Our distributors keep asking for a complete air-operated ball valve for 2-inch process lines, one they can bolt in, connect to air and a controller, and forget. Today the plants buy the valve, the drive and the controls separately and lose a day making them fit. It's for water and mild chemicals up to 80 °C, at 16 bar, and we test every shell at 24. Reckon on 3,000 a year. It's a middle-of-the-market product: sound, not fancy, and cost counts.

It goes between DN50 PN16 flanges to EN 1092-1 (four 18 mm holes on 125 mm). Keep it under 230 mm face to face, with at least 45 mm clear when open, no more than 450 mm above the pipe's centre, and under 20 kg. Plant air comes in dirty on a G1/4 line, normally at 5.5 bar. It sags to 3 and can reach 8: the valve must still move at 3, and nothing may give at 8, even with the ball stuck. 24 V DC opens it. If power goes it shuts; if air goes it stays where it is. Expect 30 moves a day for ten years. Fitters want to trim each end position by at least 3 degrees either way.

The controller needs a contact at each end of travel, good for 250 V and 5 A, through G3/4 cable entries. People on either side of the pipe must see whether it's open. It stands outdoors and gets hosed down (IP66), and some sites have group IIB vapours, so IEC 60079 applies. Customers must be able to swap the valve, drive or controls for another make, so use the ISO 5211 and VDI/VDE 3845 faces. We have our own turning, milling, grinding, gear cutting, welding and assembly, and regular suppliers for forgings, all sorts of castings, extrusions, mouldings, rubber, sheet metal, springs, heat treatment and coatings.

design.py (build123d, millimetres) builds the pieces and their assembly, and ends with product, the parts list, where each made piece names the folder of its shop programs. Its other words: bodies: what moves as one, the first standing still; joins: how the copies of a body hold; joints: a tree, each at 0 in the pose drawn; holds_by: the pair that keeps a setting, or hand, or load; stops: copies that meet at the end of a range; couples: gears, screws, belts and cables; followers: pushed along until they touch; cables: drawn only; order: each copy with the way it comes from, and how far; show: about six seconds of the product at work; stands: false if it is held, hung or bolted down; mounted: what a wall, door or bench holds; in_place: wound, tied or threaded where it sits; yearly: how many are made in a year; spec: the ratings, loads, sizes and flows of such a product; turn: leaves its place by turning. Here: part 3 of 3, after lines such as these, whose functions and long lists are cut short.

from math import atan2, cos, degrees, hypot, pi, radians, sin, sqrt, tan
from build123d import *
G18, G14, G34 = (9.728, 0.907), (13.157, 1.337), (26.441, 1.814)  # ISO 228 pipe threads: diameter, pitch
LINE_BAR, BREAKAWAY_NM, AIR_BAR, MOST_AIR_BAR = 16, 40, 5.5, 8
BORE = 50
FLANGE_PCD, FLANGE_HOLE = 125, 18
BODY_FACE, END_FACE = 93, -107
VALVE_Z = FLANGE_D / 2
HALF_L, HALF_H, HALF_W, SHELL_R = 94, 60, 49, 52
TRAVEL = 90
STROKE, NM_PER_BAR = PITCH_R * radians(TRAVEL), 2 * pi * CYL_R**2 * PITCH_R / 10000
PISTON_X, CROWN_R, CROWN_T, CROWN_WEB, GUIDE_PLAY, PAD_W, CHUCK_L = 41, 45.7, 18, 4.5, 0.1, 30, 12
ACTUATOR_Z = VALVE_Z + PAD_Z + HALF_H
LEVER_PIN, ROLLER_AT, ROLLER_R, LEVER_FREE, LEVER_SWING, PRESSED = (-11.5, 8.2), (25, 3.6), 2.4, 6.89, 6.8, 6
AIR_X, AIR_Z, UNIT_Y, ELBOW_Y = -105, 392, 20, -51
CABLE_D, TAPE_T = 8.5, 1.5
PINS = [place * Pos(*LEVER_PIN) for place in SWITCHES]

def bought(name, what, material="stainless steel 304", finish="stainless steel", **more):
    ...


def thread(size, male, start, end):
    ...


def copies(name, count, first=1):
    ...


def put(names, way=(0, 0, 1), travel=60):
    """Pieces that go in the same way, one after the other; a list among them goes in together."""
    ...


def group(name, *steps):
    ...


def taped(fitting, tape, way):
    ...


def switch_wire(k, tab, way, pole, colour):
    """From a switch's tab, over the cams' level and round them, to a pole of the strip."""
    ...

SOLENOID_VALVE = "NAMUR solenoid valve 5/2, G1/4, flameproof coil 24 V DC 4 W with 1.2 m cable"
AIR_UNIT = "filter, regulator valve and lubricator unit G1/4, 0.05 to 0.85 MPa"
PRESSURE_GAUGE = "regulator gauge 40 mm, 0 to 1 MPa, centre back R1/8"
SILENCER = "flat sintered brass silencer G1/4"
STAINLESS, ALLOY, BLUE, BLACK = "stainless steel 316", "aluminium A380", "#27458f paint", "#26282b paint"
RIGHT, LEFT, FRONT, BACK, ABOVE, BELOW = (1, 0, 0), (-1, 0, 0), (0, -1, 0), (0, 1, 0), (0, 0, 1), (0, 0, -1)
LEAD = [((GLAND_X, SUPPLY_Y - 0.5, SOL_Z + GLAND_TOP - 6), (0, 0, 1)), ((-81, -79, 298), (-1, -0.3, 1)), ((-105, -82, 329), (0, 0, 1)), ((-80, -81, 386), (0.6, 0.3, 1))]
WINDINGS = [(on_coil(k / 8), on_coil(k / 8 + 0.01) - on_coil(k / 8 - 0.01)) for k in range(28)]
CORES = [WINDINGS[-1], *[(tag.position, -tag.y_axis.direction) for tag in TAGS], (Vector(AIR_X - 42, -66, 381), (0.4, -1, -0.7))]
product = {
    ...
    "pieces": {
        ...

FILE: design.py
        **bought("Solenoid pilot", SOLENOID_VALVE, "PA6", "black plastic"),
        **bought("Solenoid cover", SOLENOID_VALVE, "PA6", "black plastic"),
        **bought("Solenoid coil", SOLENOID_VALVE, "PA6", "black plastic", grams=190),
        **bought("Coil plate", SOLENOID_VALVE, "aluminium", "aluminium"),
        **bought("Coil earth screw", SOLENOID_VALVE),
        **bought("Solenoid cover screw", SOLENOID_VALVE),
        **bought("Silencer", SILENCER, "brass", "brass", threads=[thread(G14, True, (0, 0, 0), (0, 0, -7))]),

        **bought("Silencer disc", SILENCER, "sintered bronze", "#c08f5c paint"),
        **bought("Straight fitting", "compression fitting, taper R1/4 x 8, straight", "brass", "chrome", threads=[thread(G14, True, (0, 0, 0), (0, 0, -8))]),
        **bought("Elbow fitting", "compression fitting, taper R1/4 x 8, elbow", "brass", "chrome", threads=[thread(G14, True, (0, 10, 0), (0, 18, 0))]),
        **bought("Thread tape", "thread seal tape, wound on R1/4", "PTFE", "white plastic"),  # both tapes seal inside their taper threads; only what stands out is drawn

        **bought("Gauge tape", "thread seal tape, wound on R1/8", "PTFE", "white plastic"),
        **bought("Air set", AIR_UNIT, "aluminium", BLACK, grams=260,
                 threads=[thread(G14, False, (0, s * 40, 0), (0, s * 30, 0)) for s in (1, -1)] + [thread(G18, False, (-20, UNIT_Y, 0), (-11, UNIT_Y, 0))]),
        **bought("Bowl", AIR_UNIT, "PC", "clear"),
        **bought("Regulator knob", AIR_UNIT, "acetal (POM)", "black plastic", grams=10),
        **bought("Ring nut", AIR_UNIT, "acetal (POM)", "#d0263a plastic"),
        **bought("Sight dome", AIR_UNIT, "PC", "clear"),
        **bought("Drip needle", AIR_UNIT, "brass", "brass"),
        **bought("Drip knob", AIR_UNIT, "acetal (POM)", "black plastic"),
        **bought("Gauge stem", PRESSURE_GAUGE, "brass", "brass", threads=[thread(G18, True, (0, 0, 0), (0, 0, -8))]),
        **bought("Gauge case", PRESSURE_GAUGE, "steel DC01", BLACK, grams=35),
        **bought("Gauge dial", PRESSURE_GAUGE, "aluminium", "white paint"),
        **bought("Gauge window", PRESSURE_GAUGE, "acrylic", "clear"),
        **bought("Cable tie", "cable tie 3.6 x 140, nylon, 180 N", "PA6", "black plastic", flexible=True),
        **bought("Cable tag", "flag tag for cable cores, 18 x 14", "PVC", "white plastic", flexible=True),
    },
    "bodies": {
        "frame": [],
        "spindle": ["Pinion-1", "Stop cam-1", "Upper O-ring-1", "Lower O-ring-1", "Support washer-1", "Pinion circlip-1", "Stem-1", "Stem O-ring-1", *copies("Stem contact", 2), "Ball-1", "Stem nut-1", "Lock saddle-1", *copies("Disc spring", 2),
                    "Box shaft-1", "Shaft circlip-1", "Cam circlip-1", "Base O-ring-1", *copies("Cam carrier", 2), *copies("Trip cam", 2), "Cam spring-1",
                    "Indicator shaft-1", "Indicator circlip-1", "Shaft O-ring-1", "Rotor-1", "Open flag-1"],
        **{f"{side} piston": [f"{name}-{k}" for name in ("Piston", "Piston band", "Piston O-ring", "Guide pad")] for k, side in ((1, "right"), (2, "left"))},
        "shut lever": ["Switch lever-1"],
        "open lever": ["Switch lever-2"],
    },
    "joins": [
        ["Base bush-1", "Box base-1", "press"], ["Cover bush-1", "Box cover-1", "press"], *[[name, "Box shaft-1", "press"] for name in copies("Cam carrier", 2)],
        *[[name, "Stem-1", "press"] for name in copies("Stem contact", 2)],
        ["Rotor-1", "Indicator shaft-1", "press"], ["Open flag-1", "Rotor-1", "glue"],
        *[[name, "Housing-1", "press"] for name in ("Upper bush-1", "Lower bush-1")],
        *[[rivet, "Box cover-1", "press"] for rivet in copies("Drive rivet", 2)],
        ["Straight fitting-1", "Air tube-1", "crimp"], ["Elbow fitting-1", "Air tube-1", "crimp"],  # each fitting's nut closes a ferrule on the tube
    ],
    "joints": [
        {"name": "turn", "type": "hinge", "on": "frame", "moves": "spindle", "at": [0, 0, ACTUATOR_Z], "axis": [0, 0, 1], "range": [0, TRAVEL], "holds_by": "load"},  # as set: each stop screw moves its end 5 degrees either way
        *[{"name": f"{side} stroke", "type": "slide", "on": "frame", "moves": f"{side} piston", "at": [s * PISTON_X, 0, ACTUATOR_Z], "axis": [s, 0, 0], "range": [0, STROKE]} for s, side in ((1, "right"), (-1, "left"))],
        *[{"name": f"{end} switch", "type": "hinge", "on": "frame", "moves": f"{end} lever", "at": list(place.position), "axis": [0, 0, -1], "range": [-down, LEVER_SWING - down]}
          for end, place, down in zip(("shut", "open"), PINS, (PRESSED, 0))],
    ],

    "stops": [{"joint": "turn", "at": 0, "between": ["Stop cam-1", "Stop screw-1"]}, {"joint": "turn", "at": TRAVEL, "between": ["Stop cam-1", "Stop screw-2"]}],
    "couples": [{"follows": f"{side} stroke", "drive": "turn", "ratio": STROKE / TRAVEL, "between": [f"Piston-{k}", "Pinion-1"]} for k, side in ((1, "right"), (2, "left"))],  # the pistons drive the pinion
    "followers": [{"joint": f"{end} switch", "between": [f"Switch lever-{k}", f"Trip cam-{k}"], "toward": -1} for k, end in ((1, "shut"), (2, "open"))],
    "cables": [
        {"d": CABLE_D, "finish": "black rubber", "through": [["frame", list(point), list(way)] for point, way in LEAD + WINDINGS]},
        *[{"d": 2.5, "finish": f"{colour} plastic", "through": [["frame", list(point + Vector(shift, 0, 0)), list(way)] for point, way in CORES]} for shift, colour in ((0, "red"), (2.6, "green"), (5.2, "blue"))],
        *[switch_wire(k, tab, way, 3 * k + n, colour) for k in (0, 1)
          for n, (tab, way, colour) in enumerate((((-9, -15), [-1, 0, 0], "black"), ((21, 4.5), [0, -1, 0], "red"), ((21, -1.5), [0, -1, 0], "blue")))],
    ],
    "order": [
        *put(["Valve body-1"]),
        *put(["Seat-1"], LEFT, 80),
        *group("stem", put(["Stem-1", "Thrust washer-1", "Stem O-ring-1"], travel=70), put(["Stem contact-1"], BELOW, 20), put(["Stem contact-2"], RIGHT, 20)),
        {"put": ["@stem"], "path": [[0, 0, -66], [-80, 0, 0]]},
        *put([*copies("Packing ring", 2), "Gland ring-1", *copies("Disc spring", 2), "Stem nut-1", "Lock saddle-1"]),
        *put(["Ball-1", "Body gasket-1", copies("Joint stud", 4)], LEFT, 90),
        *group("end", put(["End piece-1"]), put(["Seat-2"], RIGHT)),
        *put(["@end"], LEFT),
        *put([copies("Joint nut", 4)], LEFT, 16),
        *group("actuator",
               put(["Housing-1"]),
               put(["Upper bush-1", "Lower bush-1"], BELOW, 120),
               put(["Stop cam-1"], RIGHT, 130),
               group("pinion", put(["Pinion-1", "Lower O-ring-1", "Upper O-ring-1"], travel=150)),
               put(["@pinion"], BELOW, 150),
               put(["Pinion washer-1", "Support washer-1", "Pinion circlip-1"]),
               *[group(f"piston {k}", put([f"Piston-{k}"]), put([f"Piston band-{k}", f"Piston O-ring-{k}"], way), put([f"Guide pad-{k}"], side)) + put([f"@piston {k}"], way, 140)
                 for k, way, side in ((1, RIGHT, FRONT), (2, LEFT, BACK))],  # both racks run in together and turn the pinion as they go
               *[group(f"cap {k}", put([cap]), put([f"Cap O-ring-{k}"], back)) + put([f"@cap {k}", copies("Cap screw", 4, 4 * k - 3)], way)
                 for k, way, back, cap in ((1, RIGHT, LEFT, "Right cap-1"), (2, LEFT, RIGHT, "Left cap-1"))],
               *[group(f"stop {k}", put([f"Stop screw-{k}", f"Lock nut-{k}", f"Stop O-ring-{k}"], BACK)) + put([f"@stop {k}"], FRONT) for k in (1, 2)],
               put([copies("Pad stud", 4)], BELOW)),
        *put(["@actuator"]),
        *[{"put": copies("Pad nut", 2, first), "path": [[0, 0, -12], [0, way, 0]]} for first, way in ((1, -70), (3, 70))],
        *put([copies("Bracket foot", 2), "Air set plate-1", copies("Deck washer", 6), copies("Deck screw", 6)], travel=30),
        *group("box",
               put(["Box base-1", "Base bush-1"]),
               group("shaft", put(["Box shaft-1"]), put(["Base O-ring-1"], BELOW),
                     put(["Cam carrier-1", "Trip cam-1", "Cam spring-1", "Trip cam-2", "Cam carrier-2", "Cam circlip-1"], travel=90)),
               put(["@shaft"]),
               put(["Shaft circlip-1", "Box bracket-1", copies("Box washer", 4), copies("Box bolt", 4), "Earth washer-2", "Earth screw-2"], BELOW),
               put([["Switch-1", "Switch lever-1"], copies("Switch spacer", 2), ["Switch-2", "Switch lever-2"], copies("Switch washer", 2), copies("Switch screw", 2)]),
               put([["Terminal strip-1", "Terminals-1", "Terminal screws-1"], copies("Strip screw", 2), "Earth washer-1", "Earth screw-1", "Cover O-ring-1"]),
               group("cover",
                     put(["Box cover-1", "Cover bush-1", "Nameplate-1", copies("Drive rivet", 2)]),
                     group("indicator shaft", put(["Indicator shaft-1", "Shaft O-ring-1"])), put(["@indicator shaft"], BELOW),
                     group("rotor", put(["Rotor-1"]), put(["Open flag-1"], BELOW)),
                     put(["Indicator circlip-1", "@rotor", "Dome O-ring-1", "Shade-1", "Dome-1", copies("Dome screw", 4)])),
               put(["@cover", copies("Cover washer", 6), copies("Cover screw", 6)]),
               put(["Entry plug-1"], FRONT), put(["Entry plug-2"], BACK)),
        *put(["@box"]),
        *[{"put": [f"{name}-{k}"], "path": [[x, 0, 0], [0, y, 0]]} for k, (x, y) in enumerate(((11, -70), (11, 70), (-11, 70), (-11, -70)), 1) for name in ("Side washer", "Spring washer", "Side bolt")],
        *group("solenoid",
               put([["Solenoid valve-1", "Solenoid pilot-1", "Solenoid cover-1", "Solenoid coil-1", "Coil plate-1", "Coil earth screw-1", *copies("Solenoid cover screw", 2)]]),
               put([[f"Silencer-{k}", f"Silencer disc-{k}"] for k in (1, 2)]),
               taped("Straight fitting-1", "Thread tape-1", ABOVE), put([copies("Port O-ring", 2)], BACK)),
        *put(["@solenoid", copies("Solenoid screw", 2)], FRONT),
        *put(["Air tube-1"], travel=15),
        *group("air set",
               put([["Air set-1", *copies("Bowl", 2), "Regulator knob-1", "Ring nut-1", "Sight dome-1", "Drip needle-1", "Drip knob-1"]]),
               taped(["Gauge stem-1", "Gauge case-1", "Gauge dial-1", "Gauge window-1"], "Gauge tape-1", LEFT), taped("Elbow fitting-1", "Thread tape-2", FRONT)),
        *put([copies("Air set bolt", 2)], LEFT, 20),
        *put([copies("Air set nut", 2)], RIGHT, 10),
        *put(["@air set"], travel=120),  # its nuts are tightened only now
        *[{"put": [name], "in_place": "tied"} for name in copies("Cable tie", 2) + copies("Cable tag", 2)],
    ],
    "show": [{"move": {"turn": to}, "seconds": seconds} for to, seconds in ((TRAVEL, 2), (TRAVEL, 1), (0, 2), (0, 1))],
    "stands": False,
    "mounted": ["Valve body-1", "End piece-1"],
    "spec": {
        "grams": 17000, "volts": 24, "watts": 4, "ip": 66,  # the plant fuses coil and switches; IP66 once glands replace the entry plugs
        "mates": [["Valve body-1", f"PCD {FLANGE_PCD}"], ["End piece-1", f"PCD {FLANGE_PCD}"], ["Box base-1", "G3/4"], ["Air set-1", "G1/4"]],
        "work": [{"drive": "turn", "by": "fluid", "out": "turn", "travel": TRAVEL, "newtons": 1000 * BREAKAWAY_NM, "rated": round(1000 * NM_PER_BAR * AIR_BAR)}],
        "loads": [{"joint": "turn", "newton_metres": round(NM_PER_BAR * MOST_AIR_BAR)},  # at stall: against a stop, or through the stem to a stuck ball
                  {"in": "Valve body-1", "bar": LINE_BAR}, {"in": "End piece-1", "bar": LINE_BAR}, {"in": "Housing-1", "bar": MOST_AIR_BAR}],
        "flows": [
            {"of": "water", "bar": LINE_BAR, "in": [END_FACE + 2, 0, VALVE_Z], "out": [BODY_FACE - 2, 0, VALVE_Z], "open": {"turn": TRAVEL}, "shut": {"turn": 0}, "bore": BORE - 1},
            {"of": "air", "bar": AIR_BAR, "in": [AIR_X, 2 * UNIT_Y - 2, AIR_Z], "out": [HALF_L + 10, 0, ACTUATOR_Z], "bore": 3},
        ],
    },
}
